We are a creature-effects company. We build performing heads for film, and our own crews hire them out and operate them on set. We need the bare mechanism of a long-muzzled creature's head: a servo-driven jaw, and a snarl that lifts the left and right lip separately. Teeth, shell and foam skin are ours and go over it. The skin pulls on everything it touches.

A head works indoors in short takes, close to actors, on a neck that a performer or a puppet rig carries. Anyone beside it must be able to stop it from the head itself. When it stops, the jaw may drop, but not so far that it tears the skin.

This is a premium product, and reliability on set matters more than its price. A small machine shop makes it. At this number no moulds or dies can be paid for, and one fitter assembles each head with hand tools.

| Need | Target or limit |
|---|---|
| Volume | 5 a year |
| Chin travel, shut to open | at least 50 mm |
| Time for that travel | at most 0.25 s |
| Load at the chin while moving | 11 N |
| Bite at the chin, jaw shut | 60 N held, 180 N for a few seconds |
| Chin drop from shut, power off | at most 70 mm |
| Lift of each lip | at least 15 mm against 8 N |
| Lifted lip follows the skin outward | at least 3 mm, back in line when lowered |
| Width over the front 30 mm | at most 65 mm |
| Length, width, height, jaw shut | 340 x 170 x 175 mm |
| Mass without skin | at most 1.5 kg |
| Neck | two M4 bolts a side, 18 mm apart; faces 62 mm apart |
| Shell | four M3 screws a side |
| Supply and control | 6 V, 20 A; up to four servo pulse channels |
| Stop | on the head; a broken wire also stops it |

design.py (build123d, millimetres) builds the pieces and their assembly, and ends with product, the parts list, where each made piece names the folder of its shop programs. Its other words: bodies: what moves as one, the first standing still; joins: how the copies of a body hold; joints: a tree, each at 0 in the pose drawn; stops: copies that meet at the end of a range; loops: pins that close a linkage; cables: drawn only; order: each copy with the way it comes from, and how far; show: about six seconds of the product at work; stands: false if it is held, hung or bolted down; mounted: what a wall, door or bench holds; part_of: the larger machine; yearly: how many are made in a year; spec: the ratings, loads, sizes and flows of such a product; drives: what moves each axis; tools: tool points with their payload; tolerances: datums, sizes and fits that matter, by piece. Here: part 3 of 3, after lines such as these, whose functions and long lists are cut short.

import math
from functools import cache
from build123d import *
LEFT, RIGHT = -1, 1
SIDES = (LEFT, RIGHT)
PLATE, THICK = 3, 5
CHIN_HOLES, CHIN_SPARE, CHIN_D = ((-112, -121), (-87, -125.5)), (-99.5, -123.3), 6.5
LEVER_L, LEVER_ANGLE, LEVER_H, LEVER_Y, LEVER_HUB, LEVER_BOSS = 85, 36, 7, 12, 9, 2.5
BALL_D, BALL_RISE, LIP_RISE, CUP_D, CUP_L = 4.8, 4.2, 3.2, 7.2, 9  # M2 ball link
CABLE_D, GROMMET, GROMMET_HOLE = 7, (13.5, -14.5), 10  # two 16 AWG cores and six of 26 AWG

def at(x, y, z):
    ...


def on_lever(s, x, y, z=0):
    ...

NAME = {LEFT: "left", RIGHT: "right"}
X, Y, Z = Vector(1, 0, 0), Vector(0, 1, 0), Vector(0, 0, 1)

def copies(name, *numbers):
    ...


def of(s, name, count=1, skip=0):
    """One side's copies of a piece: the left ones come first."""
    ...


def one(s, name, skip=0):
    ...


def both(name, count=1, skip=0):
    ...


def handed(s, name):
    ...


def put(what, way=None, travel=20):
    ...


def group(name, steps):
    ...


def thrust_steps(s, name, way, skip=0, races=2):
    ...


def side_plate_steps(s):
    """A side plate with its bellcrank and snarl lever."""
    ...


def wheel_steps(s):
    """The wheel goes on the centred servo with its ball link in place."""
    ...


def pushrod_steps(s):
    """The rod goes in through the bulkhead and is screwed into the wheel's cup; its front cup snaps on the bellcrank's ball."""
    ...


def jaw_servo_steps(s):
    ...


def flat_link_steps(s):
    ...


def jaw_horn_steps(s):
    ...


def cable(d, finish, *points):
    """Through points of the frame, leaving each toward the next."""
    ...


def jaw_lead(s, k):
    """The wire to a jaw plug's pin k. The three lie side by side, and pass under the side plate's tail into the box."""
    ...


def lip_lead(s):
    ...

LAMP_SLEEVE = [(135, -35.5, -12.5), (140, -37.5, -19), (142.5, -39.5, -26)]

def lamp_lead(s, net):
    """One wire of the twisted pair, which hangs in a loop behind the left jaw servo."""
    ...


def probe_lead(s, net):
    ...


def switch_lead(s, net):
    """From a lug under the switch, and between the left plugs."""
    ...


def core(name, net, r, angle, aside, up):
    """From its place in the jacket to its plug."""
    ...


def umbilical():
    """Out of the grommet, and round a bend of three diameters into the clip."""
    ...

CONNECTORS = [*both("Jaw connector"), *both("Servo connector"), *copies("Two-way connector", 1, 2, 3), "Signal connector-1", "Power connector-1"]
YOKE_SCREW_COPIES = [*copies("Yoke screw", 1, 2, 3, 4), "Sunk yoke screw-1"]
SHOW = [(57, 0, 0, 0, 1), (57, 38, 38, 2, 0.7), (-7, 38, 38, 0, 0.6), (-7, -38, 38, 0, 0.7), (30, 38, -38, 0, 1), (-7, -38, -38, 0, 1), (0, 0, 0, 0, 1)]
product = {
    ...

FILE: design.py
    "drives": [
        *[{"joint": f"{NAME[s]} jaw servo", "by": [one(s, "Jaw servo"), one(s, "Jaw servo output")], "rated": 1.4, "peak": 4.1, "speed": 500} for s in SIDES],
        *[{"joint": f"{NAME[s]} lip servo", "by": [one(s, "Lip servo"), one(s, "Lip servo output")], "rated": 0.3, "peak": 0.9, "speed": 400} for s in SIDES]],
    "tools": [
        {"on": "Chin standoff-1", "at": at(CHIN_HOLES[0][0], 0, CHIN_HOLES[0][1]), "payload_kg": 1.1},
        *[{"on": one(s, "Lip ball"), "at": on_lever(s, LEVER_L, PLATE + LEVER_BOSS - LEVER_HUB / 2 + LIP_RISE), "payload_kg": 0.8} for s in SIDES]],
    # One rail: 6 V from the puppeteer's 20 A supply, by two 16 AWG cores of the umbilical and an XT30 plug to the junction board, through its 15 A blade fuse
    # and a 60 A transistor. It carries 6.6 A at rated torque, and 19 A for the seconds in which all four servos stall.
    # Stop switch: two wires to the board; it carries only the transistor's 6 mA gate current. Pressed, or with a broken wire, it cuts all four servos. No brakes.
    # Each servo has its driver and potentiometer inside, and a three-wire lead to a keyed socket of its own; its pulses come from the controller by the umbilical.
    # Jaw servos, 2.6 A each at rated torque and 7.5 A at stall: 20 AWG wires, 10 A plugs, and a resettable fuse each, which holds 3.3 A and trips at 5.5 A.
    # Lip servos, 0.7 A each and 2.1 A at stall: 3 A plugs, and a resettable fuse each, which holds 1.1 A and trips at 1.95 A.
    # Pilot lamp, 20 mA: red and black pair behind a 0.1 A resettable fuse, lit while the servos have power. Temperature probe: grey pair, read by the controller.
    "cables": [
        cable(CABLE_D, "black rubber", *umbilical()),
        *[cable(1.6, colour, *jaw_lead(s, k)) for s in SIDES for k, colour in enumerate(("black plastic", "red plastic", "white plastic"))],  # ground, 6 V, pulses
        *[cable(1.2, "black plastic", *lip_lead(s)) for s in SIDES],
        cable(1.5, "red plastic", *lamp_lead(LEFT, "V_LAMP")), cable(1.5, "black plastic", *lamp_lead(RIGHT, "GND")),
        cable(4.5, "#a9b4c4 plastic", *LAMP_SLEEVE),
        *[cable(1, "grey plastic", *probe_lead(s, net)) for s, net in zip(SIDES, ("PROBE", "GND"))],
        *[cable(1.1, "white plastic", *switch_lead(s, net)) for s, net in zip(SIDES, ("GND", "STOP"))],
        cable(2.2, "red plastic", *core("supply", "VIN", 7, 42, -1.2, 1)), cable(2.2, "black plastic", *core("supply", "GND", 7, 35, 1.2, 1)),
        cable(2.7, "grey plastic", *core("signals", "PULSE_LL", 10, -10, 0, -1.4)),
    ],
    # Threads in metal get thread lock. The supports are tightened last, once the shafts turn freely.
    # The lip servos stand loosely on their inner screws until the spindles have centred them under the bridge; then all eight screws are tightened.
    # The servos are centred before horns and wheels go on; the jaw links are set to one length by half turns.
    # A link's stud has no lock nut: both its ends are captive on their balls, so it can't change the link's length.
    "order": [
        put("Bulkhead-1"), *[put(of(s, "Frame dowel", 2), Y * s) for s in SIDES],
        put("Guide rail-1", -X), put("Rail washer-1", -X), put(copies("Rail screw", 1, 2), -X), *[put(c, -Z, 95) for c in copies("Guide carriage", 1, 2, 3)],
        group("yoke", [put("Yoke-1"), put("Beam sleeve-1", -X)]), put("@yoke", -X), put(YOKE_SCREW_COPIES, -X),
        group("beam", [put("Balance beam-1"), *[put([f"Beam bearing outer ring-{k}", f"Beam bearing inner ring-{k}"], way) for k, way in ((1, -X), (2, X))]]),
        put("@beam", -X), put("Beam washer-1", -X), put("Beam screw-1", -X, 30),
        *side_plate_steps(RIGHT), *side_plate_steps(LEFT),
        group("lip servos", [
            put(["Lip servo-1", "Lip servo output-1"]), put("Servo bar-1", -X), put("Servo bar-2", X), put(copies("Lip servo screw", 2, 4), Z),
            put(["Lip servo-2", "Lip servo output-2"], Y, 40), put(copies("Lip servo screw", 5, 7), Z)]),
        put("@lip servos", -Z, 110), *[put(of(s, "Bar screw", 2), Y * s) for s in SIDES],
        *wheel_steps(RIGHT), *wheel_steps(LEFT),
        group("bridge", [put("Lip bridge-1"), put(both("Lip bush"), Z)]), put("@bridge", Z, 35),
        *[put([one(s, "Bridge screw"), one(s, "Small bridge screw")], Y * s) for s in SIDES],
        *thrust_steps(LEFT, "Lip", Z), *thrust_steps(RIGHT, "Lip", Z), put(both("Lip spindle"), Z), put(both("Spindle screw"), Z, 30),
        put(copies("Lip servo screw", 1, 3, 6, 8), Z, 45),
        *pushrod_steps(RIGHT), *pushrod_steps(LEFT),
        *jaw_servo_steps(LEFT), *jaw_servo_steps(RIGHT), *flat_link_steps(LEFT), *flat_link_steps(RIGHT),
        put("Jaw shaft-1", -Y, 90), *[put(one(s, p), Y * s, 35) for p in ("Jaw spacer", "Jaw shaft washer") for s in SIDES],
        group("jaw", [put("Right jaw rail-1"), put(both("Chin standoff"), -Y), put(of(RIGHT, "Chin screw", 2), Y),
                      put("Left jaw rail-1", -Y), put(of(LEFT, "Chin screw", 2), -Y)]),
        put("@jaw", -Z, 40), *jaw_horn_steps(LEFT), *jaw_horn_steps(RIGHT),
        put(both("Lever guide"), -X, 30), put("Nose standoff-1", -X, 30), *[put(one(s, "Nose screw"), Y * s, 30) for s in SIDES],
        group("box", [put("Junction box-1"), *[put(of(s, "Box insert", 2), Y * s) for s in SIDES],
                      group("board", [put("Junction board-1"), put(CONNECTORS, Z)]), {"put": ["@board"], "path": [Z * 3, X * -55]}, put(both("Board screw"), Z, 35)]),
        put("@box", X, 40), *[put(of(s, "Box screw", 2), Y * s) for s in SIDES],
        group("switch", [put("Switch plate-1"), put(["Stop switch-1", "Switch plunger-1"], -Z, 30), put("Switch nut-1", Z, 25), put("Switch cap-1", Z)]),
        put("@switch", Z, 30),
        *[step for s in SIDES for step in (put(handed(s, "neck plate"), Y * s), put([one(s, "Neck plate screw"), one(s, "Switch plate screw")], Y * s))],
        put("Pilot lamp-1", -Y), put("Temperature probe-1", -Y),
        put("Grommet-1", X), put("Cable clip-1", Z), put("Clip screw-1", Z),
        group("cover", [put("Box cover-1"), put("Fuse cap-1", Z)]), put("@cover", Z), put(both("Cover screw"), Z)],
    "tolerances": {"together": [["Left side plate", "Bulkhead"], ["Left cheek bracket", "Bulkhead"], ["Left neck plate", "Left side plate"],
                                ["Right side plate", "Bulkhead"], ["Right cheek bracket", "Bulkhead"], ["Right neck plate", "Right side plate"]]},
    "show": [{"move": {**{f"{n} jaw servo": jaw for n in NAME.values()}, **{f"{n} lip swing": swing for n in NAME.values()},
                       "left lip servo": left, "right lip servo": right}, "seconds": seconds} for jaw, left, right, swing, seconds in SHOW],
    "spec": {
        "grams": 1370,
        "volts": 6, "watts": 40,
        "work": [{"drive": f"{NAME[s]} lip servo", "by": "motor", "out": f"{NAME[s]} snarl", "travel": 15, "newtons": 8 * LEVER_L, "rated": 300} for s in SIDES],
        # A bite of 60 N at the servos' rated torque, and of 180 N for the seconds of a stall, until the resettable fuses trip. At stall the beam's
        # nearer bearing takes 360 N of its 440, a rod end's screw 640 MPa of its 940, and a carriage 40 to 50 N, or 54 N with the jaw wide open.
        "loads": [*[{"on": "Chin standoff-1", "newtons": bite, "way": -Z} for bite in (60, 180)],
                  *[{"on": one(s, "Lip ball"), "newtons": 8, "way": -Z} for s in SIDES]]},
}
